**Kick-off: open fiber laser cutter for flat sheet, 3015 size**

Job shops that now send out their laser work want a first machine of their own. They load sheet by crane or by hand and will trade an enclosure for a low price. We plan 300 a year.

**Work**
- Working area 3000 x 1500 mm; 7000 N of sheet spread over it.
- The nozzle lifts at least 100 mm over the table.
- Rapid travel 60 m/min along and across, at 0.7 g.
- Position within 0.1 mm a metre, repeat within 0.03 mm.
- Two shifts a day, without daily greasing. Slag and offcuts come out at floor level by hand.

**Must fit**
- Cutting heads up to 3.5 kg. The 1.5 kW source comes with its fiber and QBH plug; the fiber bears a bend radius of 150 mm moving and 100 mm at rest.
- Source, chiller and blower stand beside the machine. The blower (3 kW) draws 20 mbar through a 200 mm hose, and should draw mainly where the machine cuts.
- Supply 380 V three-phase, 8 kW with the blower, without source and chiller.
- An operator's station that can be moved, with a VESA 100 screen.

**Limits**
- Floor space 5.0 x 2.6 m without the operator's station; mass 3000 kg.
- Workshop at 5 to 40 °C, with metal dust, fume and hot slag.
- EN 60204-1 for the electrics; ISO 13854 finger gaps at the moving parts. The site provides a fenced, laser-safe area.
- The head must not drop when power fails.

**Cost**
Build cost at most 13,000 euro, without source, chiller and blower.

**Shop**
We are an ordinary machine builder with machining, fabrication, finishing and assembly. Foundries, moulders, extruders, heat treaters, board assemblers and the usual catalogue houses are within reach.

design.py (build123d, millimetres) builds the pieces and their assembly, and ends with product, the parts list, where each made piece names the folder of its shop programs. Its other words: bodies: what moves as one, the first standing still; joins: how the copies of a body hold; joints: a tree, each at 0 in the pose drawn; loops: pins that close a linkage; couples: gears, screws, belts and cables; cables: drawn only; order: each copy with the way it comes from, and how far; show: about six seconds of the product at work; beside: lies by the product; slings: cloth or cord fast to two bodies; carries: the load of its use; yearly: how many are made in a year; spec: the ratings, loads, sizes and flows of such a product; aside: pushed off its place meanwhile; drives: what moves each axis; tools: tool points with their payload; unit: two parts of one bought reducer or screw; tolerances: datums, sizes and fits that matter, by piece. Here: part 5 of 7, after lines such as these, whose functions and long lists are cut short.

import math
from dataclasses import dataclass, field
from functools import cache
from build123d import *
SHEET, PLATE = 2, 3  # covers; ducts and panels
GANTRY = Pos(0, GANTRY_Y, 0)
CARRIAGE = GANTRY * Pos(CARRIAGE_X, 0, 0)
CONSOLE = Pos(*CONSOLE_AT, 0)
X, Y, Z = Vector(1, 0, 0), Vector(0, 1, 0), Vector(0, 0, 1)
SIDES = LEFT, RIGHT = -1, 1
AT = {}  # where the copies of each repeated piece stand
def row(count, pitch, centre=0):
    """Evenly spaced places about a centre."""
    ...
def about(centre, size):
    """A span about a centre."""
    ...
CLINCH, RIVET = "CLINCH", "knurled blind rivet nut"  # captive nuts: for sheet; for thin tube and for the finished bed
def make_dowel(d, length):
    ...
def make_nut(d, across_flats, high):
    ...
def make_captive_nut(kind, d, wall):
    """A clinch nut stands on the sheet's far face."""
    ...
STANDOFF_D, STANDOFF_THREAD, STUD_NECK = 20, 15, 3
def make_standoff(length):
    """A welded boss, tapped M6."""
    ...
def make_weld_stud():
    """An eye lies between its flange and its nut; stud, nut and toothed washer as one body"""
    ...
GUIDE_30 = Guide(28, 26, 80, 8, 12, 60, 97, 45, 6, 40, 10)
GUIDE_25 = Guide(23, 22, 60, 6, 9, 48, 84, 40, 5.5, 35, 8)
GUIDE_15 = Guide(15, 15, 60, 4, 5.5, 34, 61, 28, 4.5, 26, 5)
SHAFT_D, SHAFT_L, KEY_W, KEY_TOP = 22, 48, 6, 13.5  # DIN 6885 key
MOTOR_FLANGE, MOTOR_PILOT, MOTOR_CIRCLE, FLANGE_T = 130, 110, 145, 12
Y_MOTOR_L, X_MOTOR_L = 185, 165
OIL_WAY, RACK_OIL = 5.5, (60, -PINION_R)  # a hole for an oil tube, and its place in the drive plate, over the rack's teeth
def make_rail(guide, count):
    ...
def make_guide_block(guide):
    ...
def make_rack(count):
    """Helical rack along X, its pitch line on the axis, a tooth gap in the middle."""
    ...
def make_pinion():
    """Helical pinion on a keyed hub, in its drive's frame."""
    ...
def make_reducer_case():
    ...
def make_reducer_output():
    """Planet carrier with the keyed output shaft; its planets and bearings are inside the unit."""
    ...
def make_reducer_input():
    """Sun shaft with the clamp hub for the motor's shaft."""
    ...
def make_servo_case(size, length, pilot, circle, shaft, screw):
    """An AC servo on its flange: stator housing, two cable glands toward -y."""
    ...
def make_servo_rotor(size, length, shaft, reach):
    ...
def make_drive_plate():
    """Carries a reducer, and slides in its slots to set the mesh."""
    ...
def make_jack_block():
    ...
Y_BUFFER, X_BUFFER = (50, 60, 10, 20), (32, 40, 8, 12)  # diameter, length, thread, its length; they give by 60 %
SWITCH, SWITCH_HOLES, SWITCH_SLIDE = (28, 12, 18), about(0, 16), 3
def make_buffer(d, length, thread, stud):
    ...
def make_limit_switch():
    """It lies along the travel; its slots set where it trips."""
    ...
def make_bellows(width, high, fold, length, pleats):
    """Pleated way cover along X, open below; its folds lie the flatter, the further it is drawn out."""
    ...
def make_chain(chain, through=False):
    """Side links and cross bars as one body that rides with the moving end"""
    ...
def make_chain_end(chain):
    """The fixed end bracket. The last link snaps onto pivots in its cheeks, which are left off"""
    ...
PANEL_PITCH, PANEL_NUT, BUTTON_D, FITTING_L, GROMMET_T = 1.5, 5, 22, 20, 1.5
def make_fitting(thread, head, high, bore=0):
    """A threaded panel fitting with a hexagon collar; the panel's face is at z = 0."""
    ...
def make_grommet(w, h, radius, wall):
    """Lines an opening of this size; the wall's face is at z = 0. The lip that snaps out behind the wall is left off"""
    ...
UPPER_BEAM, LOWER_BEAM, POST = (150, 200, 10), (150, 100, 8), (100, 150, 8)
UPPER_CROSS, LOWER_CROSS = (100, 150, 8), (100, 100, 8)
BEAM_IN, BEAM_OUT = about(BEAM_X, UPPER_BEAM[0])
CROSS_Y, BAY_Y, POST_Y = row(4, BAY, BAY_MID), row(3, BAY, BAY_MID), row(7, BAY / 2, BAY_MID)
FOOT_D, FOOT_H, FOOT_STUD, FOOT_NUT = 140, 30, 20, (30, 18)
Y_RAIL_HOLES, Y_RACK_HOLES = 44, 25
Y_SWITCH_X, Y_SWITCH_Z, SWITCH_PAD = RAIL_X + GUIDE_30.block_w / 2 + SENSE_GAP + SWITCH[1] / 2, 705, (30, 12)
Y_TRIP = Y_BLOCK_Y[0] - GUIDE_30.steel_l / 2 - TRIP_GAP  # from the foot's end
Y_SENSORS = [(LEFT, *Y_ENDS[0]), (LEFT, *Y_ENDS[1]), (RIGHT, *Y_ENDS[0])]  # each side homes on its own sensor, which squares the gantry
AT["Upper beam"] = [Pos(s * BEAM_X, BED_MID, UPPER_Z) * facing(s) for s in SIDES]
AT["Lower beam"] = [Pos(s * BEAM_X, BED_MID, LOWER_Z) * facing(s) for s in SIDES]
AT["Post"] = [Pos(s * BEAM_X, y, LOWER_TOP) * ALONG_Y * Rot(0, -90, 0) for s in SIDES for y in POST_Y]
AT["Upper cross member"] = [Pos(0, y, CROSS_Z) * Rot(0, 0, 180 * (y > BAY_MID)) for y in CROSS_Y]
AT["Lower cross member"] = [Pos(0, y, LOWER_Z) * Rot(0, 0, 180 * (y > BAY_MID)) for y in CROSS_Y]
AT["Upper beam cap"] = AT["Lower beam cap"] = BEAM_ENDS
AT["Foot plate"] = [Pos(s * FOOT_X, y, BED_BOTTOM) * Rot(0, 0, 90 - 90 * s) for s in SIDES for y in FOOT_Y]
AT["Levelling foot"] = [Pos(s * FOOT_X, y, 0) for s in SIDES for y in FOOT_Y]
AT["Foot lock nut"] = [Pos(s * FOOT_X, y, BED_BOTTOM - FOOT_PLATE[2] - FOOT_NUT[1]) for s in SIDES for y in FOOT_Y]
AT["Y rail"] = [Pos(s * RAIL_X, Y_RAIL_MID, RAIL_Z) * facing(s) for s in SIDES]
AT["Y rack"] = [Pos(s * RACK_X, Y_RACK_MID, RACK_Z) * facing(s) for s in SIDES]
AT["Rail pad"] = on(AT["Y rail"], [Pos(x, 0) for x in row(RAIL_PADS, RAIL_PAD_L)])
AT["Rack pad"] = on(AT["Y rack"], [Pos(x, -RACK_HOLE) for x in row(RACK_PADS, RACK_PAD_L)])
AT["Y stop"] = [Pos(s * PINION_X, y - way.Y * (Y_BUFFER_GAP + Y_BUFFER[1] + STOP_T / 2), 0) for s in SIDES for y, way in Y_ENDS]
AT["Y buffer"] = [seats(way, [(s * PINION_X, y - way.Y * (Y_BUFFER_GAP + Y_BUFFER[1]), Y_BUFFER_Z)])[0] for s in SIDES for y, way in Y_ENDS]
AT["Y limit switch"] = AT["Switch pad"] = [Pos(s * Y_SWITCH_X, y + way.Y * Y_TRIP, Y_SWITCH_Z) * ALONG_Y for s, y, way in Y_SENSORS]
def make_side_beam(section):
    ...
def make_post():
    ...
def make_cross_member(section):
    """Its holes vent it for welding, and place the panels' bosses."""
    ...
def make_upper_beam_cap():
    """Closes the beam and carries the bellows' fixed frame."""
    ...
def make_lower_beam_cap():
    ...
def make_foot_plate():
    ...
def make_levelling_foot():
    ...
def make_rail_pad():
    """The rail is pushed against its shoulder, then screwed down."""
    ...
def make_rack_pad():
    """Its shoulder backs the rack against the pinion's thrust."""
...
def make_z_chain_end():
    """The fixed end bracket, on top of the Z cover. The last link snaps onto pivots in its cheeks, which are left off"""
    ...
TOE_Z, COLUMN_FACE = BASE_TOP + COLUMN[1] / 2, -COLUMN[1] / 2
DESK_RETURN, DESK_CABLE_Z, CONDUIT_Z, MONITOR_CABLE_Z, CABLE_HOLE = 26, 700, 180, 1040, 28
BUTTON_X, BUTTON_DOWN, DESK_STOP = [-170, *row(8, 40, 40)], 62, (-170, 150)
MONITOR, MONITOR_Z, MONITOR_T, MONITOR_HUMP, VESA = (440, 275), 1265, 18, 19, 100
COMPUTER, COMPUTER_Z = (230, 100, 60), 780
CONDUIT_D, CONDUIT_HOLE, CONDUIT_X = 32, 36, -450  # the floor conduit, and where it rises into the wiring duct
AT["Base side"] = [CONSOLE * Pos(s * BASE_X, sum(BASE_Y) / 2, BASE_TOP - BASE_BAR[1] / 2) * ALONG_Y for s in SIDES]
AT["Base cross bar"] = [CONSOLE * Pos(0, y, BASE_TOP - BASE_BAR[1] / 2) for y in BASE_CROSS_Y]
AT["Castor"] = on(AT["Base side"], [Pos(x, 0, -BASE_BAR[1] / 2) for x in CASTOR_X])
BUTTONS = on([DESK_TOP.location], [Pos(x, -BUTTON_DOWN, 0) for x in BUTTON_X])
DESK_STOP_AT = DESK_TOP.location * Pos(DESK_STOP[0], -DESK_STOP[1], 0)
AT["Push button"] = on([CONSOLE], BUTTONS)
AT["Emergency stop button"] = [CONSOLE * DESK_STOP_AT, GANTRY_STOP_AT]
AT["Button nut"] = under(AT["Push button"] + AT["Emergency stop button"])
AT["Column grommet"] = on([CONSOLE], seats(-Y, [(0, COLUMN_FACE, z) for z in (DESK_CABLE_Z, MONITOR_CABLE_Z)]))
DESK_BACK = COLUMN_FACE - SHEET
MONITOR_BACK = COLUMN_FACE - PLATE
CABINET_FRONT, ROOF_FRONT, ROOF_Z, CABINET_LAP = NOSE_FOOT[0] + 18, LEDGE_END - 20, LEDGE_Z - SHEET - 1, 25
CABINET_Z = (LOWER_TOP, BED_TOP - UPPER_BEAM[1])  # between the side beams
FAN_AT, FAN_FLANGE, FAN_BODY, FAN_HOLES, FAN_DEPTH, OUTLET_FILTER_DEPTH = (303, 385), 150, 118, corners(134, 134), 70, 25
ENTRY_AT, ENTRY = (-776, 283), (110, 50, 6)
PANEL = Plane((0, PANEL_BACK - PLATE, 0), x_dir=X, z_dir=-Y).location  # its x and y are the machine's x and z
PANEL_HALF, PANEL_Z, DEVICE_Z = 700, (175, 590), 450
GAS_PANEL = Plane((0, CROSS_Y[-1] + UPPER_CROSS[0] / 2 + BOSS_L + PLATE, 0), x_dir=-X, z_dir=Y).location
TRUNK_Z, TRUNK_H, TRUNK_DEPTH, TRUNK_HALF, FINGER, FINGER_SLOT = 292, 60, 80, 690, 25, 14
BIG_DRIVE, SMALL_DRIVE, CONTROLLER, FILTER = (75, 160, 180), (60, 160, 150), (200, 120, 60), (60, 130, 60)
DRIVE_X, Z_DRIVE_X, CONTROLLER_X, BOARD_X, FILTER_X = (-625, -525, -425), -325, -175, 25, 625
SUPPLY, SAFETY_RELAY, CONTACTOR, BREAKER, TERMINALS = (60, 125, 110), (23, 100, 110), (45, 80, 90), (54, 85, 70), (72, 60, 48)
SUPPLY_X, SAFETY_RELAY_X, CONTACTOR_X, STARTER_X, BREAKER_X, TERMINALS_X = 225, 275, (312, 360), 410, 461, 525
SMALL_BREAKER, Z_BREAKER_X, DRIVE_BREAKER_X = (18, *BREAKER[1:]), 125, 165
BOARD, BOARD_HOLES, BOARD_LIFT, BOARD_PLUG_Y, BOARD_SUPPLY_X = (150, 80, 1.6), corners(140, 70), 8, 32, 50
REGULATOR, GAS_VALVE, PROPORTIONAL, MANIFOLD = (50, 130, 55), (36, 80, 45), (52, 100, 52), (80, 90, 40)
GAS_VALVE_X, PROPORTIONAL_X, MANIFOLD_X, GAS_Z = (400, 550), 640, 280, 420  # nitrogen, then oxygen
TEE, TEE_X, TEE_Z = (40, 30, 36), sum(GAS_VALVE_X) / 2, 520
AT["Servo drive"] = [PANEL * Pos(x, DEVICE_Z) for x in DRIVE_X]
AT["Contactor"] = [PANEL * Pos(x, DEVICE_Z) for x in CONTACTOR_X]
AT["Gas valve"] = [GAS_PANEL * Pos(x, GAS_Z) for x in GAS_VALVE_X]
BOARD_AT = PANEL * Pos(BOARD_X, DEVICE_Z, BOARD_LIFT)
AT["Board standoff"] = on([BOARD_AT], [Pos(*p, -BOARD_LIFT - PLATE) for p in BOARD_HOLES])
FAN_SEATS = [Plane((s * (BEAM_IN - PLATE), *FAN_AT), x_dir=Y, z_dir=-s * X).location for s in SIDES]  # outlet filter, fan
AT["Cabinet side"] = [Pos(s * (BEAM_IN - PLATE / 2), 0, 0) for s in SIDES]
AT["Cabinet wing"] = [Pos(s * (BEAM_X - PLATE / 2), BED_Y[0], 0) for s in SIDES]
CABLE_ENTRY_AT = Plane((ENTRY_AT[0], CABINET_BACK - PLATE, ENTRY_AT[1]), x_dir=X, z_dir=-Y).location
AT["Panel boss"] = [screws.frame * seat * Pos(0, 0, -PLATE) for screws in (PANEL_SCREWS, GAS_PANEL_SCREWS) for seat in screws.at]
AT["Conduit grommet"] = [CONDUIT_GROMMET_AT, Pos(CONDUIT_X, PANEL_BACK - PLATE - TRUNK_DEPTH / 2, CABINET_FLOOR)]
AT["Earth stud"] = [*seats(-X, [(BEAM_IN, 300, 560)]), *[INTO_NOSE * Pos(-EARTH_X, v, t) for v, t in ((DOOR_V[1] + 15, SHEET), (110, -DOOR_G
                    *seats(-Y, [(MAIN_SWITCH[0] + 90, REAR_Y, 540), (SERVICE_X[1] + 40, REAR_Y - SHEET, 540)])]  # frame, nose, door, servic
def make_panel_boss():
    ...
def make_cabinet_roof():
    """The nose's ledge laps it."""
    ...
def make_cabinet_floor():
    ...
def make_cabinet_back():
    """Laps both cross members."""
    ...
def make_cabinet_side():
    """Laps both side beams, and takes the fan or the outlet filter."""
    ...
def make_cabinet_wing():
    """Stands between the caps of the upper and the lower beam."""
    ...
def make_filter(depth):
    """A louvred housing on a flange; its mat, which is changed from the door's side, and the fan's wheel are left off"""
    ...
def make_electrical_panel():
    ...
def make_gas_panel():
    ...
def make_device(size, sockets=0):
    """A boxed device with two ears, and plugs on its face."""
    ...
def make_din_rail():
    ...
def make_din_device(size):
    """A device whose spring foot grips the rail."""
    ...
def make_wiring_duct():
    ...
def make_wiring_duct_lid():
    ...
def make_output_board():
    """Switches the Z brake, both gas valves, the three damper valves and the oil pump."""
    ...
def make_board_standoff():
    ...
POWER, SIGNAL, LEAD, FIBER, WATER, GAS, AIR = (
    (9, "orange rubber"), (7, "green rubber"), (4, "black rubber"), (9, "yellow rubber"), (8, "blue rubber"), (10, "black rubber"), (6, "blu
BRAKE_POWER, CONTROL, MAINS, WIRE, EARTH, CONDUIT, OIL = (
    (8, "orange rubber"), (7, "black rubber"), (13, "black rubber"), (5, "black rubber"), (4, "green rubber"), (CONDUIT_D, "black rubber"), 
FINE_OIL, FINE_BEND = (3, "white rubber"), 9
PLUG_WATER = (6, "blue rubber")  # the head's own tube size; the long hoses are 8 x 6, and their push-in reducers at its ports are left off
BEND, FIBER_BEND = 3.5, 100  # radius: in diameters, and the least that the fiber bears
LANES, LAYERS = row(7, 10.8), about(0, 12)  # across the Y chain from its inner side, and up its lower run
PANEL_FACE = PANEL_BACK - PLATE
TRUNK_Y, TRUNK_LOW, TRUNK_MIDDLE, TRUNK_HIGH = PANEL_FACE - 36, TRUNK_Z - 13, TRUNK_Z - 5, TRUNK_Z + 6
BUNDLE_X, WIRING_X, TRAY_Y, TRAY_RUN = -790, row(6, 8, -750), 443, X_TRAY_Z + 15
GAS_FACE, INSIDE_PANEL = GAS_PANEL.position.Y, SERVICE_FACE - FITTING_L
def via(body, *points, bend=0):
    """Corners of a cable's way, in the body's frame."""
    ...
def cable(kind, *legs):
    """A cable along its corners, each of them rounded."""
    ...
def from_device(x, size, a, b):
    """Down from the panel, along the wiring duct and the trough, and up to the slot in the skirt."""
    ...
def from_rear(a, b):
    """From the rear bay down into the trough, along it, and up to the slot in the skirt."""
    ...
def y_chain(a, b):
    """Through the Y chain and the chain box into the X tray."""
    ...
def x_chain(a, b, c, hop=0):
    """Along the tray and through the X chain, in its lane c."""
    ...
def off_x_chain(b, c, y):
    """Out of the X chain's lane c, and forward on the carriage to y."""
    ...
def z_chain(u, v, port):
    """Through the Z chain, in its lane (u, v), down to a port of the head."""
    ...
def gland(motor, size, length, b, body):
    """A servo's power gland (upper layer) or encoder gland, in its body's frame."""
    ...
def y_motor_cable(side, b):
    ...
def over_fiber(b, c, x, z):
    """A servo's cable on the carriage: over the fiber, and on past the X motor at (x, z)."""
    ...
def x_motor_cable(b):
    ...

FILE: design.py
def z_motor_cable(b):
    a, c, x, end = LANES[4], 10, -82, gland(CARRIAGE * Z_MOTOR_AT, Z_MOTOR, Z_MOTOR_L, b, "carriage")
    return cable(BRAKE_POWER if b > 0 else SIGNAL, from_device(Z_DRIVE_X, SMALL_DRIVE, a, b), y_chain(a, b), x_chain(a, b, c), over_fiber(b, c, x, end.Z),
                 via("carriage", (x, end.Y, end.Z), end))


def fiber():
    """From its gland to its plug, with no bend tighter than it bears."""
    a, b, c, x = LANES[5], LAYERS[1], 20, -75
    on_carriage = [(x, X_CHAIN_Y + c), (x, 326), (0, Z_CHAIN_REAR - 5)]
    return cable(FIBER, via("bed", *through_panel(FIBER_GLAND)), from_rear(a, b), y_chain(a, b), x_chain(a, b, c),
                 via("carriage", *[(*p, X_CHAIN_HIGH + b) for p in on_carriage]), z_chain(0, 0, (0, 0, PLUG_TOP)))


def head_line(kind, start, a, b, c, u, v, port):
    """To the head from a start in the rear bay, which crosses the other cables in the X tray, or else from the controller."""
    feed = via("bed", *start) + from_rear(a, b) if start else from_device(CONTROLLER_X, CONTROLLER, a, b)
    return cable(kind, feed, y_chain(a, b), x_chain(a, b, c, 28 if start else 0), off_x_chain(b, c, 290 + v),
                 via("carriage", (u, Z_CHAIN_REAR + v, X_CHAIN_HIGH + b + 85)), z_chain(u, v, port))


def plug_hose(x, y):
    """The head's cooling water goes through the fiber plug too."""
    corners_ = [(x, y, HEAD_BODY[1] + 22), (x, y, HEAD_H + 40), (math.copysign(15, x), y, HEAD_H + 40)]
    return cable(PLUG_WATER, via("slide", *[HEAD_AT.position + Vector(p) for p in corners_], bend=3 * PLUG_WATER[0]))


def eye(stud, way):
    """A wire's eye on a weld stud, and a point on the way that the wire leaves."""
    spot = (stud * Pos(0, 0, STUD_NECK + 0.5)).position
    return spot + way * 3, spot + way * 40


def through_panel(spot, run=150):
    """In through a gland or union of the service panel."""
    return (spot[0], SERVICE_FACE + 10, spot[1]), (spot[0], INSIDE_PANEL - run, spot[1])


def to_panel(lane, y, x, size, depth, z=TRUNK_HIGH):
    """Fixed wiring: forward along the trough from y, through the wiring duct and up to a device."""
    return via("bed", (WIRING_X[lane], y, z), (WIRING_X[lane], PANEL_FACE - depth, z), (x, PANEL_FACE - depth, z), (x, PANEL_FACE - depth, DEVICE_Z - size[1] / 2))


def jumper(kind, panel, z, first, second, depth, rise=30):
    """A short link over the tops of two devices (x, size) of a panel."""
    high = z + max(first[1][1], second[1][1]) / 2 + rise
    corners_ = [(first[0], z + first[1][1] / 2), (first[0], high), (second[0], high), (second[0], z + second[1][1] / 2)]
    return cable(kind, via("bed", *[(panel * Pos(*p, depth)).position for p in corners_]))


def through_duct(first, second, depth):
    """A link between the lower sides of two devices (x, size) of the electrical panel."""
    corners_ = [(first[0], DEVICE_Z - first[1][1] / 2), (first[0], TRUNK_HIGH + 8), (second[0], TRUNK_HIGH + 8), (second[0], DEVICE_Z - second[1][1] / 2)]
    return cable(LEAD, via("bed", *[(PANEL * Pos(*p, depth)).position for p in corners_]))


def from_earth_terminal(depth, z):
    x = TERMINALS_X + FINGER
    return via("bed", (x, PANEL_FACE - depth, DEVICE_Z + TERMINALS[1] / 2), (x, PANEL_FACE - depth, z))


def to_signal_box(port, rise=60):
    spot = (SIGNAL_BOX_AT * Pos(SIGNAL_PORTS[port], 0, 28)).position
    return via("gantry", spot + Z * rise, spot)


def x_switch_lead(side):
    x, z = side * LEAD_X, GIRDER_TOP + SWITCH[2] - 5
    return cable(LEAD, via("gantry", (side * (X_SWITCH_X - SWITCH[0] / 2), X_SWITCH_Y, z), (x, LEAD_Y, z), (x, LEAD_Y, LEAD_Z), (x, 250, LEAD_Z)),
                 to_signal_box(1 if side == LEFT else 5, LEAD_Z - X_TRAY_Z - 28))

def y_switch_lead(k):
    """Past the end of travel, then out under the bellows and down into the bed; the right one crosses under the first cross member."""
    side, y, way = Y_SENSORS[k]
    x, end, run, drop = side * Y_SWITCH_X, y + way.Y * (Y_TRIP - SWITCH[0] / 2), y - way.Y * 60, side * (BEAM_OUT + 5)
    high, low, inside, across_z = Y_SWITCH_Z + SWITCH[2] / 2, BELLOWS_BOTTOM - 20, CABINET_Z[1] - 20, DUCT_TOP + 9
    way_in = via("bed", (x, end, high), (x, run + way.Y * 40, high), (x, run, low), (drop, run, low), (drop, run, inside))
    if side == LEFT:
        return cable(LEAD, way_in, via("bed", (WIRING_X[k], run, inside)), to_panel(k, run, CONTROLLER_X + 50 + FINGER * k, CONTROLLER, 56 - 6 * k))
    down = WIRING_X[5] + 8
    return cable(LEAD, way_in, via("bed", (BEAM_IN - 40, run, inside), (BEAM_IN - 80, CROSS_Y[0], across_z), (down, CROSS_Y[0], across_z), (down, CROSS_Y[0], TRUNK_MIDDLE)),
                 to_panel(5, CROSS_Y[0] - 30, CONTROLLER_X + FINGER, CONTROLLER, 44, TRUNK_MIDDLE))


def socket_cable(name, lane, x, size, kind=CONTROL, z=TRUNK_HIGH):
    across_x, high = SOCKETS[name]
    high += z - TRUNK_HIGH + 4
    return cable(kind, via("bed", (across_x, INSIDE_PANEL, high), (across_x, 4420 - 20 * lane, high), (WIRING_X[lane], 4190 - 20 * lane, z)),
                 to_panel(lane, CROSS_Y[-1], x, size, 60 - 8 * lane, z))


def supply_hose(name, x, size):
    """From a union of the service panel up into a valve."""
    spot, y = BULKHEADS[name], GAS_FACE + 25
    return cable(GAS, via("bed", *through_panel(spot), (-x, y + 150, spot[1] - 15), (-x, y, spot[1] - 15), (-x, y, GAS_Z - size[1] / 2)))


def on_gas_panel(kind, *spots, depth=22):
    return cable(kind, via("bed", *[(GAS_PANEL * Pos(*p, depth)).position for p in spots]))


def to_tee(k):
    """From a gas valve's outlet, behind its check valve."""
    x = GAS_VALVE_X[k]
    return on_gas_panel(GAS, (x, GAS_Z + GAS_VALVE[1] / 2), (x, TEE_Z), (about(TEE_X, TEE[0])[k], TEE_Z))


def from_pump(port):
    """The outlets of the pump's metering block lie in a row behind its bracket's window."""
    return Vector(row(8, 14, PUMP_X)[port], PUMP_Y, PUMP_PORT_Z)


def y_oil_line(side, k):
    """Along the tray's floor and down its end: k is 0 for the front block, 1 for the rear one, 2 for the rack."""
    start, y, floor, down = from_pump(2 + k if side == LEFT else 7 - k), 364 + 5 * k, X_TRAY_Z + 2.2, side * (X_TRAY_HALF + 14)
    (x, end), low = (*BLOCK_OIL, OIL_HOLE)[k], (850, 830, 812)[k]
    return cable(OIL, via("gantry", start, (start.X, y, start.Z), (start.X + side * 150, y, floor), (down, y, floor), (down, y, low),
                          (side * x, end, 812), (side * x, end, FOOT_BOTTOM - 1)))


def x_oil_feed():
    """Through the X chain to the carriage's distributor."""
    b, c, start = LAYERS[0], 20, from_pump(1)
    on_carriage = off_x_chain(b, c, CARRIAGE_REAR - 10)
    return cable(OIL, via("gantry", start, (start.X, X_CHAIN_Y + c, start.Z), (-60, X_CHAIN_Y + c, start.Z), (-60, X_CHAIN_Y + c, X_CHAIN_LOW - b)),
                 x_chain(0, b, c)[3:], on_carriage, via("carriage", (-12 - 1.1 * c, CARRIAGE_REAR - 10, DISTRIBUTOR_Z + DISTRIBUTOR[1] / 2)))


def x_oil_line(x, y, outlet, past=0, high=1118):
    """From the distributor's underside down a hole of the carriage plate; past is where it passes the reducer."""
    start = Vector(outlet, CARRIAGE_REAR - 14, DISTRIBUTOR_Z - DISTRIBUTOR[1] / 2)
    round_reducer = [(past, 180, high), *[(past, 60, high)] * (y < 60)] if past else []
    return cable(FINE_OIL, via("carriage", start, (start.X, start.Y, high), *round_reducer, (x, y, high), (x, y, CARRIAGE_BOTTOM - 1), bend=FINE_BEND))


def z_oil_feed():
    """A loop over the Z base to the slide's junction."""
    x, rear, front, apex = 60, CARRIAGE_REAR - 10, sum(JUNCTION_Y) / 2, 1320
    return cable(OIL, via("carriage", (DISTRIBUTOR[0] / 2, rear, DISTRIBUTOR_Z), (x, rear, DISTRIBUTOR_Z), (x, 30, DISTRIBUTOR_Z), (x, 30, Z_BASE_Z[1])),
                 via("slide", (x, 30, apex), (x - 8, front, apex), bend=40), via("slide", (x - 8, front, JUNCTION_TOP)))


def z_oil_line(side, k):
    """From the junction down the slide's way to the inner end cap of the lower (0) or upper block."""
    x, y, z, port = side * (SLIDE_WAY / 2 - 4), SLIDE_BACK - 16 + 5 * k, SLIDE_Z[1] + 4 + 4 * k, Z_BLOCK_Z[k] - SIDES[k] * 26
    over = [(JUNCTION_X[0], y, SLIDE_Z[1] + 6), (x, y, SLIDE_Z[1])] if side == RIGHT else [(JUNCTION_X[0], JUNCTION_Y[0] + 3, z), (-20, JUNCTION_Y[0] + 3, z), (x, y, z)]
    return cable(FINE_OIL, via("slide", *over, (x, y, port + 25), (x, SLIDE_BACK + 5, port + 6), (x + side * 5, SLIDE_BACK + 10, port), bend=FINE_BEND))


def damper_hose(k):
    """From the valve block along the top of the fume duct; the twin tube to both ends of the barrel is one hose"""
    x, y, z, port = 70 - 10 * k, GAS_FACE + 12 + 8 * k, DUCT_TOP + 10, -MANIFOLD_X + 20 - 20 * k
    end = BAY_Y[k] + sum(BARREL_Y) / 2
    return cable(AIR, via("bed", (port, y, GAS_Z + MANIFOLD[1] / 2), (port, y, z + 55), (x, y, z + 55), (x, y, z), (x, end, z), (BARREL_W / 2, end, z)))


def on_console(*points):
    return via("bed", *[CONSOLE.position + Vector(p) for p in points])


def button_lead(button, x):
    back = (button * Pos(0, 0, -42)).position
    inlet = Vector(x, DESK_BACK - 30, COMPUTER_Z + COMPUTER[1] / 2)
    return cable((3, "black rubber"), on_console(back, (button * Pos(0, 0, -54)).position, inlet + Z * 14, inlet))


HEAD_PORTS = [(*p, HEAD_BODY[1] + 22) for p in PORTS]
CONDUIT_WAY = via("bed", *[CONSOLE.position + Vector(0, y, CONDUIT_Z) for y in (-COLUMN_FACE, 240)], (-1380, 890, CONDUIT_D / 2), bend=BEND * CONDUIT_D) + via(
    "bed", (-1080, 70, CONDUIT_D / 2), bend=350) + via("bed", (CONDUIT_X, 70, CONDUIT_D / 2), bend=160) + via(
    "bed", (CONDUIT_X, PANEL_FACE - TRUNK_DEPTH / 2, CONDUIT_D / 2), bend=BEND * CONDUIT_D)
TERMINAL_ROW, MAINS_FILTER, CIRCUIT_BREAKER, POWER_SUPPLY = (TERMINALS_X, TERMINALS), (FILTER_X, FILTER), (BREAKER_X, BREAKER), (SUPPLY_X, SUPPLY)
SERVO_DRIVES = [*((x, BIG_DRIVE) for x in DRIVE_X), (Z_DRIVE_X, SMALL_DRIVE)]
RELAY, MOTION_CONTROLLER, COILS = (SAFETY_RELAY_X, SAFETY_RELAY), (CONTROLLER_X, CONTROLLER), [(x, CONTACTOR) for x in CONTACTOR_X]
STARTER = (STARTER_X, CONTACTOR)
FRAME_STUD, NOSE_STUD, DOOR_STUD, SERVICE_STUD, REAR_STUD = AT["Earth stud"]
BOARD_TERMINAL = (0, 2 * BOARD_PLUG_Y + 8)
GAS_VALVES = [(x, GAS_VALVE) for x in GAS_VALVE_X]
Z_SWITCH_LEAD = [(Z_SWITCH_X + 2, Z_BASE_Y[0] - 8, z) for z in (Z_SWITCH_Z[0] + 14, Z_SWITCH_Z[1] - 14, Z_SWITCH_Z[1] + 14, X_CHAIN_HIGH + 25)]
STOP_BACK = (GANTRY.inverse() * GANTRY_STOP_AT * Pos(0, 0, -42)).position
DESK_STOP_BACK = [(DESK_STOP_AT * Pos(0, 0, z)).position for z in (-42, -70)]
DRIVE_BREAKER, Z_BREAKER = (DRIVE_BREAKER_X, BREAKER), (Z_BREAKER_X, SMALL_BREAKER)
REGULATOR_WAY = [(NICHE_AT * Pos(0, v, REGULATOR[2] / 2)).position for v in about(0, REGULATOR[1])]  # inlet below, outlet above
AMPLIFIER_ENDS = [(CARRIAGE.inverse() * AMPLIFIER_AT * Pos(0, v, 13)).position for v in about(0, AMPLIFIER[1])]
FAN_TOP = Vector(BEAM_IN - FAN_DEPTH + 20, PANEL_FACE - 70, FAN_AT[1] + FAN_BODY / 2)

CABLES = [
    # servos: power and encoder
    *[y_motor_cable(side, b) for side in SIDES for b in LAYERS], *map(x_motor_cable, LAYERS), *map(z_motor_cable, LAYERS),
    # head: fiber, cutting gas, water in and out, earth, focus drive and height sensor
    fiber(),
    head_line(GAS, [(-TEE_X, GAS_FACE + TEE[2], TEE_Z), (-TEE_X, 4170, TEE_Z), (BUNDLE_X + 5, 4170, GAS_Z)], LANES[5], LAYERS[0], -20, 11, -5, HEAD_PORTS[3]),
    head_line(WATER, through_panel(BULKHEADS["water in"]), LANES[6], LAYERS[1], -10, -11, 5, HEAD_PORTS[0]),
    head_line(WATER, through_panel(BULKHEADS["water out"]), LANES[6], LAYERS[0], -10, -11, -5, HEAD_PORTS[1]),
    head_line(EARTH, [*eye(SERVICE_STUD, Z), (-600, 4300, 560), (BUNDLE_X, 4200, Y_CHAIN_LOW)], LANES[6] - 3, 0, -7, -15, 0, (-18, -35, HEAD_BODY[1])),
    head_line(CONTROL, None, LANES[2], LAYERS[1], -20, 11, 5, HEAD_PORTS[2]),
    *[plug_hose(*port) for port in PLUG_PORTS],
    cable(LEAD, via("slide", AMPLIFIER_ENDS[0], (AMPLIFIER_ENDS[0].X, BEAM_AXIS_Y, NOZZLE_Z + 60), (-36, BEAM_AXIS_Y, NOZZLE_Z + 60))),
    cable(LEAD, via("slide", AMPLIFIER_ENDS[1], *[(x, AMPLIFIER_Y, HOOD_Z[1] + 15) for x in (AMPLIFIER_ENDS[1].X, -42)], (-42, AMPLIFIER_Y, NOZZLE_Z + HEAD_BODY[1]))),
    # gantry: trunk to the distribution box, and its five leads
    cable(CONTROL, from_device(CONTROLLER_X, CONTROLLER, LANES[2], LAYERS[0]), y_chain(LANES[2], LAYERS[0]), via(
        "gantry", (-830, TRAY_Y + LANES[2], TRAY_RUN - LAYERS[0]), (-730, 380, TRAY_RUN + 30), (-730, 250, X_TRAY_Z + 10), (-672, 250, X_TRAY_Z + 10))),
    cable(LEAD, via("gantry", (DISPLAY_AT[0], 0, DISPLAY_AT[1] - 34), (DISPLAY_AT[0], 16, DISPLAY_AT[1] - 34), (DISPLAY_AT[0], 16, 860), (-872, 16, 860),
                    (-872, 227, 860), (-872, 227, 975), (-720, 227, 975)), to_signal_box(0, 47)),
    x_switch_lead(LEFT), x_switch_lead(RIGHT),
    cable(LEAD, via("gantry", from_pump(0), from_pump(0) - Y * 180, (-400, 300, 988)), to_signal_box(3)),
    cable(LEAD, to_signal_box(4)[::-1], via("gantry", (-500, 380, 988)), x_chain(-25, 10, -15)[1:], via(
        "carriage", (10, X_CHAIN_Y - 15, X_CHAIN_HIGH + 10), (10, 380, X_CHAIN_HIGH + 25), (Z_SWITCH_X + 2, 300, X_CHAIN_HIGH + 25), *Z_SWITCH_LEAD[:1:-1])),
    cable(LEAD, via("carriage", *Z_SWITCH_LEAD[:2])),
    # oil, metered to each of the twelve guide blocks, the three racks and the ball nut
    *[y_oil_line(side, k) for side in SIDES for k in range(3)], x_oil_feed(), z_oil_feed(),
    *[x_oil_line(x, y, x) if y > GIRDER_Y else x_oil_line(x, y, 3 * x, math.copysign(66, x)) for x, y in X_BLOCK_OIL],
    x_oil_line(RACK_OIL[0], X_RACK_Y, 34, RACK_OIL[0], 1126), *[z_oil_line(side, k) for side in SIDES for k in (0, 1)],
    cable(FINE_OIL, via("slide", (JUNCTION_X[0], -53, JUNCTION_TOP - 2), (29, -53, SLIDE_Z[1] - 3), (29, -53, NUT_BLOCK_Z[1] + 14), (22, -52, NUT_BLOCK_Z[1] + 5), bend=FINE_BEND)),
    # bed: limit switches, sockets, valves
    *map(y_switch_lead, range(len(Y_SENSORS))),
    socket_cable("Source socket", 2, CONTROLLER_X - 50, CONTROLLER), socket_cable("Blower socket", 4, STARTER_X - 10, CONTACTOR),
    cable(CONTROL, via("bed", (-MANIFOLD_X, GAS_FACE + MANIFOLD[2] + 8, GAS_Z), (-MANIFOLD_X, 4090, GAS_Z),
                       (-MANIFOLD_X - 150, 4090, 350), (WIRING_X[5], 4090, TRUNK_HIGH)),
          to_panel(5, CROSS_Y[-1], BOARD_X, BOARD_TERMINAL, 15)),
    *[jumper(LEAD, GAS_PANEL, GAS_Z, (MANIFOLD_X + 32, MANIFOLD), valve, 10 + 4 * k, 76 + 6 * k) for k, valve in enumerate(GAS_VALVES)],
    cable(WIRE, via("bed", (-PROPORTIONAL_X, GAS_FACE + PROPORTIONAL[2] + 8, GAS_Z), (-PROPORTIONAL_X, 4050, GAS_Z), (WIRING_X[3], 4050, TRUNK_MIDDLE)),
          to_panel(3, CROSS_Y[-1], CONTROLLER_X - FINGER, CONTROLLER, 50, TRUNK_MIDDLE)),
    # gas: each kind has a valve of its own, and they meet in the tee
    supply_hose("oxygen", PROPORTIONAL_X, PROPORTIONAL), supply_hose("nitrogen", GAS_VALVE_X[0], GAS_VALVE), to_tee(0), to_tee(1),
    on_gas_panel(GAS, (PROPORTIONAL_X - PROPORTIONAL[0] / 2, GAS_Z - 20), (GAS_VALVE_X[1] + GAS_VALVE[0] / 2, GAS_Z - 20)),
    # air
    cable(AIR, via("bed", *through_panel(BULKHEADS["air"], 100), REGULATOR_WAY[0] - (0, 70, 100), REGULATOR_WAY[0] - Z * 100, REGULATOR_WAY[0])),
    cable(AIR, via("bed", REGULATOR_WAY[1], REGULATOR_WAY[1] + Z * 110,
                   *[(-MANIFOLD_X - 32, GAS_FACE + 32, z) for z in (REGULATOR_WAY[1].Z + 110, GAS_Z + MANIFOLD[1] / 2)])),
    *map(damper_hose, range(len(BAYS))),
    cable(MAINS, via("bed", *through_panel(MAINS_GLAND), (MAIN_SWITCH[0], INSIDE_PANEL - 150, MAIN_SWITCH[1]), (MAIN_SWITCH[0], SERVICE_FACE - 70, MAIN_SWITCH[1]))),
    cable(MAINS, via("bed", (MAIN_SWITCH[0], 4430, MAIN_SWITCH[1] - 22), (MAIN_SWITCH[0], 4430, 375),
                     (MAIN_SWITCH[0], 4270, 375), (WIRING_X[2], 4150, TRUNK_LOW - 7)),
          to_panel(2, CROSS_Y[-1], TERMINALS_X, TERMINALS, 18, TRUNK_LOW - 7)),
    jumper(WIRE, PANEL, DEVICE_Z, TERMINAL_ROW, CIRCUIT_BREAKER, 20), jumper(WIRE, PANEL, DEVICE_Z, CIRCUIT_BREAKER, STARTER, 10),
    jumper(WIRE, PANEL, DEVICE_Z, CIRCUIT_BREAKER, MAINS_FILTER, 36), jumper(WIRE, PANEL, DEVICE_Z, MAINS_FILTER, COILS[1], 43, 38),
    jumper(WIRE, PANEL, DEVICE_Z, *COILS, 50), jumper(WIRE, PANEL, DEVICE_Z, MAINS_FILTER, POWER_SUPPLY, 43, 60),
    *[jumper(WIRE, PANEL, DEVICE_Z, (CONTACTOR_X[0] - 12 + 8 * k, CONTACTOR), breaker, 20 + 8 * k, 44) for k, breaker in enumerate((DRIVE_BREAKER, Z_BREAKER))],
    *[jumper(WIRE, PANEL, DEVICE_Z, (DRIVE_BREAKER_X - 15 + 8 * k, BREAKER), drive, 12 + 6 * k, 36) for k, drive in enumerate(SERVO_DRIVES[:3])],
    jumper(WIRE, PANEL, DEVICE_Z, Z_BREAKER, SERVO_DRIVES[3], 36, 36),
    # earth: frame, nose, door, service panel, rear cover
    cable(EARTH, from_earth_terminal(14, 585), via("bed", (780, PANEL_FACE - 14, 585), *eye(FRAME_STUD, Y)[::-1])),
    cable(EARTH, from_earth_terminal(26, 570), via("bed", (640, 60, 570), *eye(NOSE_STUD, -X)[::-1])),
    cable(EARTH, via("bed", *eye(FRAME_STUD, -Y), (BEAM_IN - 20, 200, 500), (BEAM_IN - 20, 200, 215), (BEAM_IN - 20, 130, 215)), via("door", *eye(DOOR_STUD, X)[::-1])),
    cable(EARTH, via("bed", *eye(SERVICE_STUD, -Z), (-580, 4300, 480), (WIRING_X[4], 4150, TRUNK_LOW - 7)),
          to_panel(4, CROSS_Y[-1], TERMINALS_X + FINGER, TERMINALS, 30, TRUNK_LOW - 7)),
    cable(EARTH, via("bed", *eye(SERVICE_STUD, X), (-410, 4400, 540), *eye(REAR_STUD, -X)[::-1])),
    # stop circuit: both buttons, the chiller's contact and the laser's enable, each straight to the safety relay
    cable(LEAD, from_device(SAFETY_RELAY_X + FINGER, SAFETY_RELAY, LANES[2], 0), y_chain(LANES[2], 0)[:-1], via(
        "gantry", (Y_CHAIN_X - LANES[2], 355, TRAY_RUN), (BOX_X[1] - 72, 355, TRAY_RUN), STOP_BACK - (32, 0, 30), STOP_BACK - Z * 30, STOP_BACK)),
    cable(LEAD, on_console(*DESK_STOP_BACK, (DESK_STOP[0], DESK_BACK - 45, DESK_CABLE_Z), (-7, DESK_BACK - 45, DESK_CABLE_Z), (-7, 11, DESK_CABLE_Z), (-7, -11, CONDUIT_Z)),
          CONDUIT_WAY[1:], via("bed", (CONDUIT_X, PANEL_FACE - TRUNK_DEPTH / 2, TRUNK_HIGH + 8), (SAFETY_RELAY_X, PANEL_FACE - 62, TRUNK_HIGH + 8),
                               (SAFETY_RELAY_X, PANEL_FACE - 62, DEVICE_Z - SAFETY_RELAY[1] / 2))),
    socket_cable("Chiller socket", 3, *RELAY), socket_cable("Source socket", 1, *RELAY, LEAD, TRUNK_MIDDLE),
    # 24 V, fan and drive bus
    cable(LEAD, via("bed", (SUPPLY_X, FAN_TOP.Y, DEVICE_Z + SUPPLY[1] / 2), (SUPPLY_X, FAN_TOP.Y, ROOF_Z - 25), (FAN_TOP.X, FAN_TOP.Y, ROOF_Z - 25), FAN_TOP)),
    jumper(LEAD, PANEL, DEVICE_Z, POWER_SUPPLY, RELAY, 60), jumper(LEAD, PANEL, DEVICE_Z, POWER_SUPPLY, MOTION_CONTROLLER, 52),
    *[jumper(LEAD, PANEL, DEVICE_Z, RELAY, coil, 37, 20 + 6 * k) for k, coil in enumerate(COILS)],
    jumper(LEAD, PANEL, DEVICE_Z, RELAY, (BOARD_X + BOARD_SUPPLY_X, BOARD_TERMINAL), 15, 30),
    jumper(LEAD, PANEL, DEVICE_Z, (CONTROLLER_X + 60, CONTROLLER), (BOARD_X, BOARD_TERMINAL), 15, 20),
    *[jumper(LEAD, PANEL, DEVICE_Z, (a[0] + 15, a[1]), (b[0] - 15, b[1]), 45, 20) for a, b in zip(SERVO_DRIVES, [*SERVO_DRIVES[1:], MOTION_CONTROLLER])],
    *[jumper(LEAD, PANEL, DEVICE_Z, (a[0] + 15, a[1]), (b[0] - 8, b[1]), 70, 20) for a, b in zip(SERVO_DRIVES, [*SERVO_DRIVES[1:], RELAY])],
    jumper(LEAD, PANEL, DEVICE_Z, (CONTROLLER_X + 80, CONTROLLER), (SAFETY_RELAY_X + 7, SAFETY_RELAY), 57, 20),
    jumper(LEAD, PANEL, DEVICE_Z, (CONTROLLER_X + 40, CONTROLLER), STARTER, 57, 44),
    through_duct((BOARD_X - FINGER, BOARD_TERMINAL), SERVO_DRIVES[3], 15), through_duct((BOARD_X + FINGER, BOARD_TERMINAL), (CONTROLLER_X - 75, CONTROLLER), 20),
    # console
    cable(CONDUIT, CONDUIT_WAY, via("bed", (CONDUIT_X, PANEL_FACE - TRUNK_DEPTH / 2, TRUNK_Z - TRUNK_H / 2))),
    cable(CONTROL, on_console((0, DESK_BACK - 28, COMPUTER_Z - COMPUTER[1] / 2), (0, DESK_BACK - 28, DESK_CABLE_Z), (0, 11, DESK_CABLE_Z), (0, -11, CONDUIT_Z)),
          CONDUIT_WAY[1:], via("bed", (CONDUIT_X, PANEL_FACE - TRUNK_DEPTH / 2, TRUNK_HIGH),
                               (CONTROLLER_X, PANEL_FACE - 54, TRUNK_HIGH), (CONTROLLER_X, PANEL_FACE - 54, DEVICE_Z - CONTROLLER[1] / 2))),
    cable(WIRE, on_console((7, DESK_BACK - 45, COMPUTER_Z - COMPUTER[1] / 2), (7, DESK_BACK - 45, DESK_CABLE_Z), (7, 5, DESK_CABLE_Z), (0, 5, MONITOR_CABLE_Z),
                           (0, MONITOR_BACK - 16, MONITOR_CABLE_Z), (0, MONITOR_BACK - 16, MONITOR_Z - 100))),
    *[button_lead(button, x) for button, x in zip(BUTTONS, row(9, 15, 7.5))],
]


if __name__ == "__main__":
    assembly = Compound(children=[
        *[at * make_bellows(BELLOWS_W, BELLOWS_TOP - BELLOWS_BOTTOM, Y_PLEAT, FRONT_BELLOWS_Y[1] - FRONT_BELLOWS_Y[0], Y_PLEATS) for at in AT["Y front bellows"]],  # Y front bellows
        *[at * make_bellows(BELLOWS_W, BELLOWS_TOP - BELLOWS_BOTTOM, Y_PLEAT, REAR_BELLOWS_Y[1] - REAR_BELLOWS_Y[0], Y_PLEATS) for at in AT["Y rear bellows"]],  # Y rear bellows
        LEFT_BELLOWS_AT * make_bellows(X_BELLOWS_W, X_BELLOWS_Z[1] - X_BELLOWS_Z[0], X_PLEAT, LEFT_BELLOWS_X[1] - LEFT_BELLOWS_X[0], X_PLEATS),  # X left bellows-1
        RIGHT_BELLOWS_AT * make_bellows(X_BELLOWS_W, X_BELLOWS_Z[1] - X_BELLOWS_Z[0], X_PLEAT, RIGHT_BELLOWS_X[1] - RIGHT_BELLOWS_X[0], X_PLEATS),  # X right bellows-1
        *[at * make_y_bellows_frame() for at in AT["Y bellows frame"]],  # Y bellows frame
        *[at * make_x_bellows_frame(on_carriage=False) for at in AT["X bellows frame"]],  # X bellows frame
        *[at * make_x_bellows_frame(on_carriage=True) for at in AT["X bellows carriage frame"]],  # X bellows carriage frame
        Y_CHAIN_AT * make_chain(Y_CHAIN),  # Y drag chain-1
        Y_CHAIN_END_AT * make_chain_end(Y_CHAIN),  # Y chain end-1

        X_CHAIN_AT * make_chain(X_CHAIN),  # X drag chain-1
        GANTRY * X_CHAIN_END_AT * make_chain_end(X_CHAIN),  # X chain end-1
        Z_CHAIN_AT * make_chain(Z_CHAIN, through=True),  # Z drag chain-1
        CARRIAGE * make_z_chain_end(),  # Z chain end-1
        *[at * make_side_beam(UPPER_BEAM) for at in AT["Upper beam"]],  # Upper beam
        *[at * make_side_beam(LOWER_BEAM) for at in AT["Lower beam"]],  # Lower beam
        *[at * make_post() for at in AT["Post"]],  # Post
        *[at * make_cross_member(UPPER_CROSS) for at in AT["Upper cross member"]],  # Upper cross member
        *[at * make_cross_member(LOWER_CROSS) for at in AT["Lower cross member"]],  # Lower cross member
        *[at * make_upper_beam_cap() for at in AT["Upper beam cap"]],  # Upper beam cap
        *[at * make_lower_beam_cap() for at in AT["Lower beam cap"]],  # Lower beam cap
        *[at * make_foot_plate() for at in AT["Foot plate"]],  # Foot plate
        *[at * make_levelling_foot() for at in AT["Levelling foot"]],  # Levelling foot
        *[at * make_nut(FOOT_STUD, *FOOT_NUT) for at in AT["Foot lock nut"]],  # Foot lock nut
        *[at * make_rail_pad() for at in AT["Rail pad"]],  # Rail pad
        *[at * make_rack_pad() for at in AT["Rack pad"]],  # Rack pad
        *[at * make_y_stop() for at in AT["Y stop"]],  # Y stop
        *[at * make_skirt_bracket(tall=True) for at in AT["Skirt bracket"]],  # Skirt bracket
        *[at * make_skirt_bracket(tall=False) for at in AT["Short skirt bracket"]],  # Short skirt bracket
        *[at * make_switch_pad() for at in AT["Switch pad"]],  # Switch pad
        *[at * make_standoff(TRAY_STANDOFF_L) for at in AT["Tray standoff"]],  # Tray standoff
        *[at * make_standoff(CHEEK_STANDOFF_L) for at in AT["Cheek standoff"]],  # Cheek standoff
        *[at * make_panel_boss() for at in AT["Panel boss"]],  # Panel boss
        make_cabinet_roof(),  # Cabinet roof-1
        make_cabinet_floor(),  # Cabinet floor-1
        make_cabinet_back(),  # Cabinet back-1
        *[at * make_cabinet_side() for at in AT["Cabinet side"]],  # Cabinet side
        *[at * make_cabinet_wing() for at in AT["Cabinet wing"]],  # Cabinet wing
        FAN_SEATS[0] * make_filter(OUTLET_FILTER_DEPTH),  # Outlet filter-1
        FAN_SEATS[1] * make_filter(FAN_DEPTH),  # Filter fan-1
        CABLE_ENTRY_AT * make_grommet(*ENTRY, PLATE),  # Cable entry-1
        *[at * make_weld_stud() for at in AT["Earth stud"]],  # Earth stud
        *[at * make_stay_lug() for at in AT["Stay lug"]],  # Stay lug
        make_latch_keeper(),  # Latch keeper-1
        *[at * make_rail(GUIDE_30, Y_RAIL_HOLES) for at in AT["Y rail"]],  # Y rail
        *[at * make_rack(Y_RACK_HOLES) for at in AT["Y rack"]],  # Y rack
        *[at * make_buffer(*Y_BUFFER) for at in AT["Y buffer"]],  # Y buffer
        *[at * make_limit_switch() for at in AT["Y limit switch"]],  # Y limit switch
        make_duct_floor(),  # Duct floor-1
        *[at * make_duct_section() for at in AT["Duct section"]],  # Duct section
        make_duct_cap(rear=False),  # Duct front cap-1
        make_duct_cap(rear=True),  # Duct rear cap-1
        make_fume_outlet(),  # Fume outlet-1
        *[at * make_hopper_side() for at in AT["Hopper side"]],  # Hopper side
        *[at * make_hopper_end() for at in AT["Hopper end"]],  # Hopper end
        *[at * make_ridge_cleat() for at in AT["Ridge cleat"]],  # Ridge cleat
        *[at * make_ridge() for at in AT["Ridge"]],  # Ridge
        *[at * make_ridge_hip() for at in AT["Ridge hip"]],  # Ridge hip
        *[at * make_damper() for at in AT["Damper"]],  # Damper
        *[at * make_damper_lug() for at in AT["Damper lug"]],  # Damper lug
        *[at * make_damper_cylinder() for at in AT["Damper cylinder"]],  # Damper cylinder
        *[at * make_damper_rod() for at in AT["Damper rod"]],  # Damper rod
        *[at * make_nut(ROD_D, *ROD_NUT) for at in AT["Damper rod nut"]],  # Damper rod nut
        *[at * make_chute() for at in AT["Chute"]],  # Chute
        *[at * make_hopper_floor() for at in AT["Hopper floor"]],  # Hopper floor
        *[at * make_tray_stop() for at in AT["Tray stop"]],  # Tray stop
        *[at * make_cable_trough() for at in AT["Cable trough"]],  # Cable trough
        *[at * make_scrap_tray() for at in AT["Scrap tray"]],  # Scrap tray
        *[at * make_tray_handle() for at in AT["Tray handle"]],  # Tray handle
        *[at * make_tray_wheel() for at in AT["Tray wheel"]],  # Tray wheel
        *[at * make_nut(WHEEL_STUD[0], *WHEEL_NUT) for at in AT["Tray wheel nut"]],  # Tray wheel nut
        *[at * make_table_side() for at in AT["Table side"]],  # Table side
        TABLE_FRONT * make_table_end(front=True),  # Table front-1
        TABLE_REAR * make_table_end(front=False),  # Table rear-1
        *[at * make_slat_comb() for at in AT["Slat comb"]],  # Slat comb
        *[at * make_beam_shield(LONG_SHIELD) for at in AT["Long beam shield"]],  # Long beam shield
        *[at * make_beam_shield(SHORT_SHIELD) for at in AT["Short beam shield"]],  # Short beam shield
        *[at * make_slat() for at in AT["Slat"]],  # Slat
        make_apron(),  # Apron-1
        *[at * make_ball_unit() for at in AT["Ball unit"]],  # Ball unit
        APRON_STUD_AT * make_apron_stud(),  # Apron stud-1
        APRON_STUD_AT * Pos(0, 0, -SHEET) * make_captive_nut(RIVET, APRON_STUD_THREAD, TABLE_TUBE[2]),  # Apron stud nut-1
        make_sample_sheet(),  # Sample sheet-1
        FRONT_RAIL_AT[LEFT] * make_front_rail(LEFT),  # Left front rail-1
        FRONT_RAIL_AT[RIGHT] * make_front_rail(RIGHT),  # Right front rail-1
        *[at * make_middle_rail() for at in AT["Middle rail"]],  # Middle rail
        *[at * make_rear_rail() for at in AT["Rear rail"]],  # Rear rail
        make_front_skirt(LEFT),  # Left front skirt-1
        make_front_skirt(RIGHT),  # Right front skirt-1
        make_middle_skirt(LEFT),  # Left middle skirt-1
        make_middle_skirt(RIGHT),  # Right middle skirt-1
        make_rear_skirt(LEFT),  # Left rear skirt-1
        make_rear_skirt(RIGHT),  # Right rear skirt-1
        make_front_trim(),  # Front trim-1
        TRIM_TUBE_AT * make_trim_tube(),  # Trim tube-1
        SLOT_GROMMET_AT * make_grommet(*CABLE_SLOT, SHEET),  # Slot grommet-1
        make_y_chain_tray(),  # Y chain tray-1
        make_nose_cover(),  # Nose cover-1
        *[at * make_nose_cheek() for at in AT["Nose cheek"]],  # Nose cheek
        make_step_cover(),  # Step cover-1
        *[at * make_step_cheek() for at in AT["Step cheek"]],  # Step cheek
        make_door(),  # Door-1
        make_door_gasket(),  # Door gasket-1
        *[at * make_door_tube() for at in AT["Door tube"]],  # Door tube
        *[at * make_door_rib() for at in AT["Door rib"]],  # Door rib
        *[at * make_stay_barrel() for at in AT["Stay barrel"]],  # Stay barrel
        *[at * make_stay_rod() for at in AT["Stay rod"]],  # Stay rod
        *[at * make_stay_pin() for at in AT["Stay pin"]],  # Stay pin
        *[at * make_hinge_half(pin=True) for at in AT["Hinge pin half"]],  # Hinge pin half
        *[at * make_hinge_half(pin=False) for at in AT["Hinge socket half"]],  # Hinge socket half
        *[at * make_latch_housing() for at in AT["Latch housing"]],  # Latch housing
        *[at * make_latch_cam() for at in AT["Latch cam"]],  # Latch cam
        *[at * make_latch_knob() for at in AT["Latch knob"]],  # Latch knob
        *[at * make_nut(BUTTON_D, 27, PANEL_NUT) for at in AT["Latch nut"]],  # Latch nut
        make_rear_cover(),  # Rear cover-1
        NICHE_AT * make_regulator_niche(),  # Regulator niche-1
        make_rear_deck(),  # Rear deck-1
        make_service_panel(),  # Service panel-1
        MAIN_SWITCH_AT * make_main_switch(),  # Main switch-1
        *[at * make_fitting(BULKHEAD_THREAD, 16, 16, 10) for at in AT["Bulkhead"]],  # Bulkhead
        *[at * make_nut(BULKHEAD_THREAD, 22, PANEL_NUT) for at in AT["Bulkhead nut"]],  # Bulkhead nut
        *[at * make_fitting(*SOCKET_SIZES["Source socket"]) for at in AT["Source socket"]],  # Source socket
        *[at * make_fitting(*SOCKET_SIZES["Chiller socket"]) for at in AT["Chiller socket"]],  # Chiller socket
        *[at * make_fitting(*SOCKET_SIZES["Blower socket"]) for at in AT["Blower socket"]],  # Blower socket
        *[at * make_nut(SOCKET_SIZES["Source socket"][0], 27, PANEL_NUT) for at in AT["Source socket nut"]],  # Source socket nut
        *[at * make_nut(SOCKET_SIZES["Chiller socket"][0], 22, PANEL_NUT) for at in AT["Chiller socket nut"]],  # Chiller socket nut
        *[at * make_nut(SOCKET_SIZES["Blower socket"][0], 41, PANEL_NUT) for at in AT["Blower socket nut"]],  # Blower socket nut
        *[at * make_fitting(GLAND_THREAD, 30, 17, 17) for at in AT["Mains gland"]],  # Mains gland
        *[at * make_nut(GLAND_THREAD, 32, PANEL_NUT) for at in AT["Mains gland nut"]],  # Mains gland nut
        *[at * make_fitting(FIBER_GLAND_THREAD, 46, 17, 10) for at in AT["Fiber gland"]],  # Fiber gland
        *[at * make_nut(FIBER_GLAND_THREAD, 50, PANEL_NUT) for at in AT["Fiber gland nut"]],  # Fiber gland nut
        PANEL * make_electrical_panel(),  # Electrical panel-1
        *[at * make_device(BIG_DRIVE, 4) for at in AT["Servo drive"]],  # Servo drive
        PANEL * Pos(Z_DRIVE_X, DEVICE_Z) * make_device(SMALL_DRIVE, 4),  # Z servo drive-1
        PANEL * Pos(CONTROLLER_X, DEVICE_Z) * make_device(CONTROLLER, 2),  # Motion controller-1
        PANEL * Pos(FILTER_X, DEVICE_Z) * make_device(FILTER),  # Mains filter-1
        PANEL * Pos(0, DEVICE_Z) * make_din_rail(),  # DIN rail-1
        PANEL * Pos(SUPPLY_X, DEVICE_Z) * make_din_device(SUPPLY),  # Power supply-1
        PANEL * Pos(SAFETY_RELAY_X, DEVICE_Z) * make_din_device(SAFETY_RELAY),  # Safety relay-1
        *[at * make_din_device(CONTACTOR) for at in AT["Contactor"]],  # Contactor
        PANEL * Pos(STARTER_X, DEVICE_Z) * make_din_device(CONTACTOR),  # Blower starter-1
        PANEL * Pos(BREAKER_X, DEVICE_Z) * make_din_device(BREAKER),  # Circuit breaker-1
        PANEL * Pos(DRIVE_BREAKER_X, DEVICE_Z) * make_din_device(BREAKER),  # Drive breaker-1
        PANEL * Pos(Z_BREAKER_X, DEVICE_Z) * make_din_device(SMALL_BREAKER),  # Z drive breaker-1
        PANEL * Pos(TERMINALS_X, DEVICE_Z) * make_din_device(TERMINALS),  # Terminal row-1
        PANEL * make_wiring_duct(),  # Wiring duct-1
        PANEL * make_wiring_duct_lid(),  # Wiring duct lid-1
        BOARD_AT * make_output_board(),  # Output board-1
        *[at * make_board_standoff() for at in AT["Board standoff"]],  # Board standoff
        GAS_PANEL * make_gas_panel(),  # Gas panel-1
        NICHE_AT * make_device(REGULATOR, 1),  # Filter regulator-1
        GAS_PANEL * Pos(TEE_X, TEE_Z) * make_device(TEE),  # Gas tee-1
        *[at * make_device(GAS_VALVE, 1) for at in AT["Gas valve"]],  # Gas valve
        GAS_PANEL * Pos(PROPORTIONAL_X, GAS_Z) * make_device(PROPORTIONAL, 1),  # Proportional valve-1
        GAS_PANEL * Pos(MANIFOLD_X, GAS_Z) * make_device(MANIFOLD, 3),  # Damper valve block-1
        *[at * make_guide_block(GUIDE_30) for at in AT["Y guide block"]],  # Y guide block
        *[at * make_gantry_foot() for at in AT["Gantry foot"]],  # Gantry foot
        *[at * make_seat_riser() for at in AT["Seat riser"]],  # Seat riser
        *[at * make_seat_pad() for at in AT["Seat pad"]],  # Seat pad
        *[at * make_striker() for at in AT["Striker"]],  # Striker
        *[at * make_pinion_guard() for at in AT["Pinion guard"]],  # Pinion guard
        *[at * make_dowel(8, 24) for at in AT["Beam dowel"]],  # Beam dowel
        GANTRY * make_gantry_beam(),  # Gantry beam-1
        *[at * make_grommet(LEAD_HOLE_D, LEAD_HOLE_D, LEAD_HOLE_D / 2, GIRDER_WALL) for at in AT["Beam grommet"]],  # Beam grommet
        *[at * make_beam_end_plate() for at in AT["Beam end plate"]],  # Beam end plate
        *[at * make_rail(GUIDE_25, X_RAIL_HOLES) for at in AT["X rail"]],  # X rail
        X_RACK_AT * make_rack(X_RACK_HOLES),  # X rack-1
        *[at * make_x_stop() for at in AT["X stop"]],  # X stop
        *[at * make_buffer(*X_BUFFER) for at in AT["X buffer"]],  # X buffer
        *[at * make_limit_switch() for at in AT["X limit switch"]],  # X limit switch
        GANTRY * make_fascia(),  # Fascia-1
        GANTRY * make_housing_hood(LEFT),  # Left housing hood-1
        GANTRY * make_housing_hood(RIGHT),  # Right housing hood-1
        *[at * make_housing_outer_wall() for at in AT["Housing outer wall"]],  # Housing outer wall
        *[at * make_housing_inner_wall() for at in AT["Housing inner wall"]],  # Housing inner wall
        GANTRY * make_display(),  # Height display-1
        GANTRY * make_x_chain_tray(),  # X chain tray-1
        *[at * make_tray_arm() for at in AT["Tray arm"]],  # Tray arm
        GANTRY * make_chain_box(),  # Chain box-1
        GANTRY * make_chain_box_lid(),  # Chain box lid-1
        GANTRY * make_oil_pump(),  # Oil pump-1
        GANTRY * make_pump_bracket(),  # Pump bracket-1
        GANTRY * SIGNAL_BOX_AT * make_signal_box(),  # Signal box-1
        *[at * make_drive_plate() for at in AT["Drive plate"]],  # Drive plate
        *[at * make_jack_block() for at in AT["Jack block"]],  # Jack block
        *[at * make_reducer_case() for at in AT["Reducer case"]],  # Reducer case
        *[at * make_reducer_input() for at in AT["Reducer input"]],  # Reducer input
        *[at * make_reducer_output() for at in AT["Reducer output"]],  # Reducer output
        *[at * make_pinion() for at in AT["Y pinion"]],  # Y pinion
        X_PINION_AT * make_pinion(),  # X pinion-1
        *[at * make_servo_case(MOTOR_FLANGE, Y_MOTOR_L, MOTOR_PILOT, MOTOR_CIRCLE, SHAFT_D, 8) for at in AT["Y motor"]],  # Y motor
        *[at * make_servo_rotor(MOTOR_FLANGE, Y_MOTOR_L, SHAFT_D, 55) for at in AT["Y motor rotor"]],  # Y motor rotor
        X_MOTOR_AT * make_servo_case(MOTOR_FLANGE, X_MOTOR_L, MOTOR_PILOT, MOTOR_CIRCLE, SHAFT_D, 8),  # X motor-1
        X_MOTOR_AT * make_servo_rotor(MOTOR_FLANGE, X_MOTOR_L, SHAFT_D, 55),  # X motor rotor-1
        *[at * make_guide_block(GUIDE_25) for at in AT["X guide block"]],  # X guide block
        CARRIAGE * make_carriage_plate(),  # Carriage plate-1
        CARRIAGE * make_z_base(),  # Z base-1
        *[at * make_dowel(5, 20) for at in AT["Z base dowel"]],  # Z base dowel
        *[at * make_gusset() for at in AT["Gusset"]],  # Gusset
        *[at * make_rail(GUIDE_15, Z_RAIL_HOLES) for at in AT["Z rail"]],  # Z rail
        *[at * make_dowel(5, 20) for at in AT["Z rail pin"]],  # Z rail pin
        CARRIAGE * make_z_guard(),  # Z guard-1
        CARRIAGE * make_screw_support(UPPER_SUPPORT_Z, 28),  # Upper bearing block-1
        CARRIAGE * SCREW_AXIS * make_support_bearing(UPPER_SUPPORT_Z, 28, 12),  # Upper bearing-1
        CARRIAGE * make_screw_support(LOWER_SUPPORT_Z, 26),  # Lower bearing block-1
        CARRIAGE * SCREW_AXIS * make_support_bearing(LOWER_SUPPORT_Z, 26, 10),  # Lower bearing-1
        CARRIAGE * SCREW_AXIS * make_ball_screw(),  # Ball screw-1
        CARRIAGE * SCREW_AXIS * Pos(0, 0, UPPER_SUPPORT_Z[1]) * make_nut(12, 19, 6),  # Bearing lock nut-1
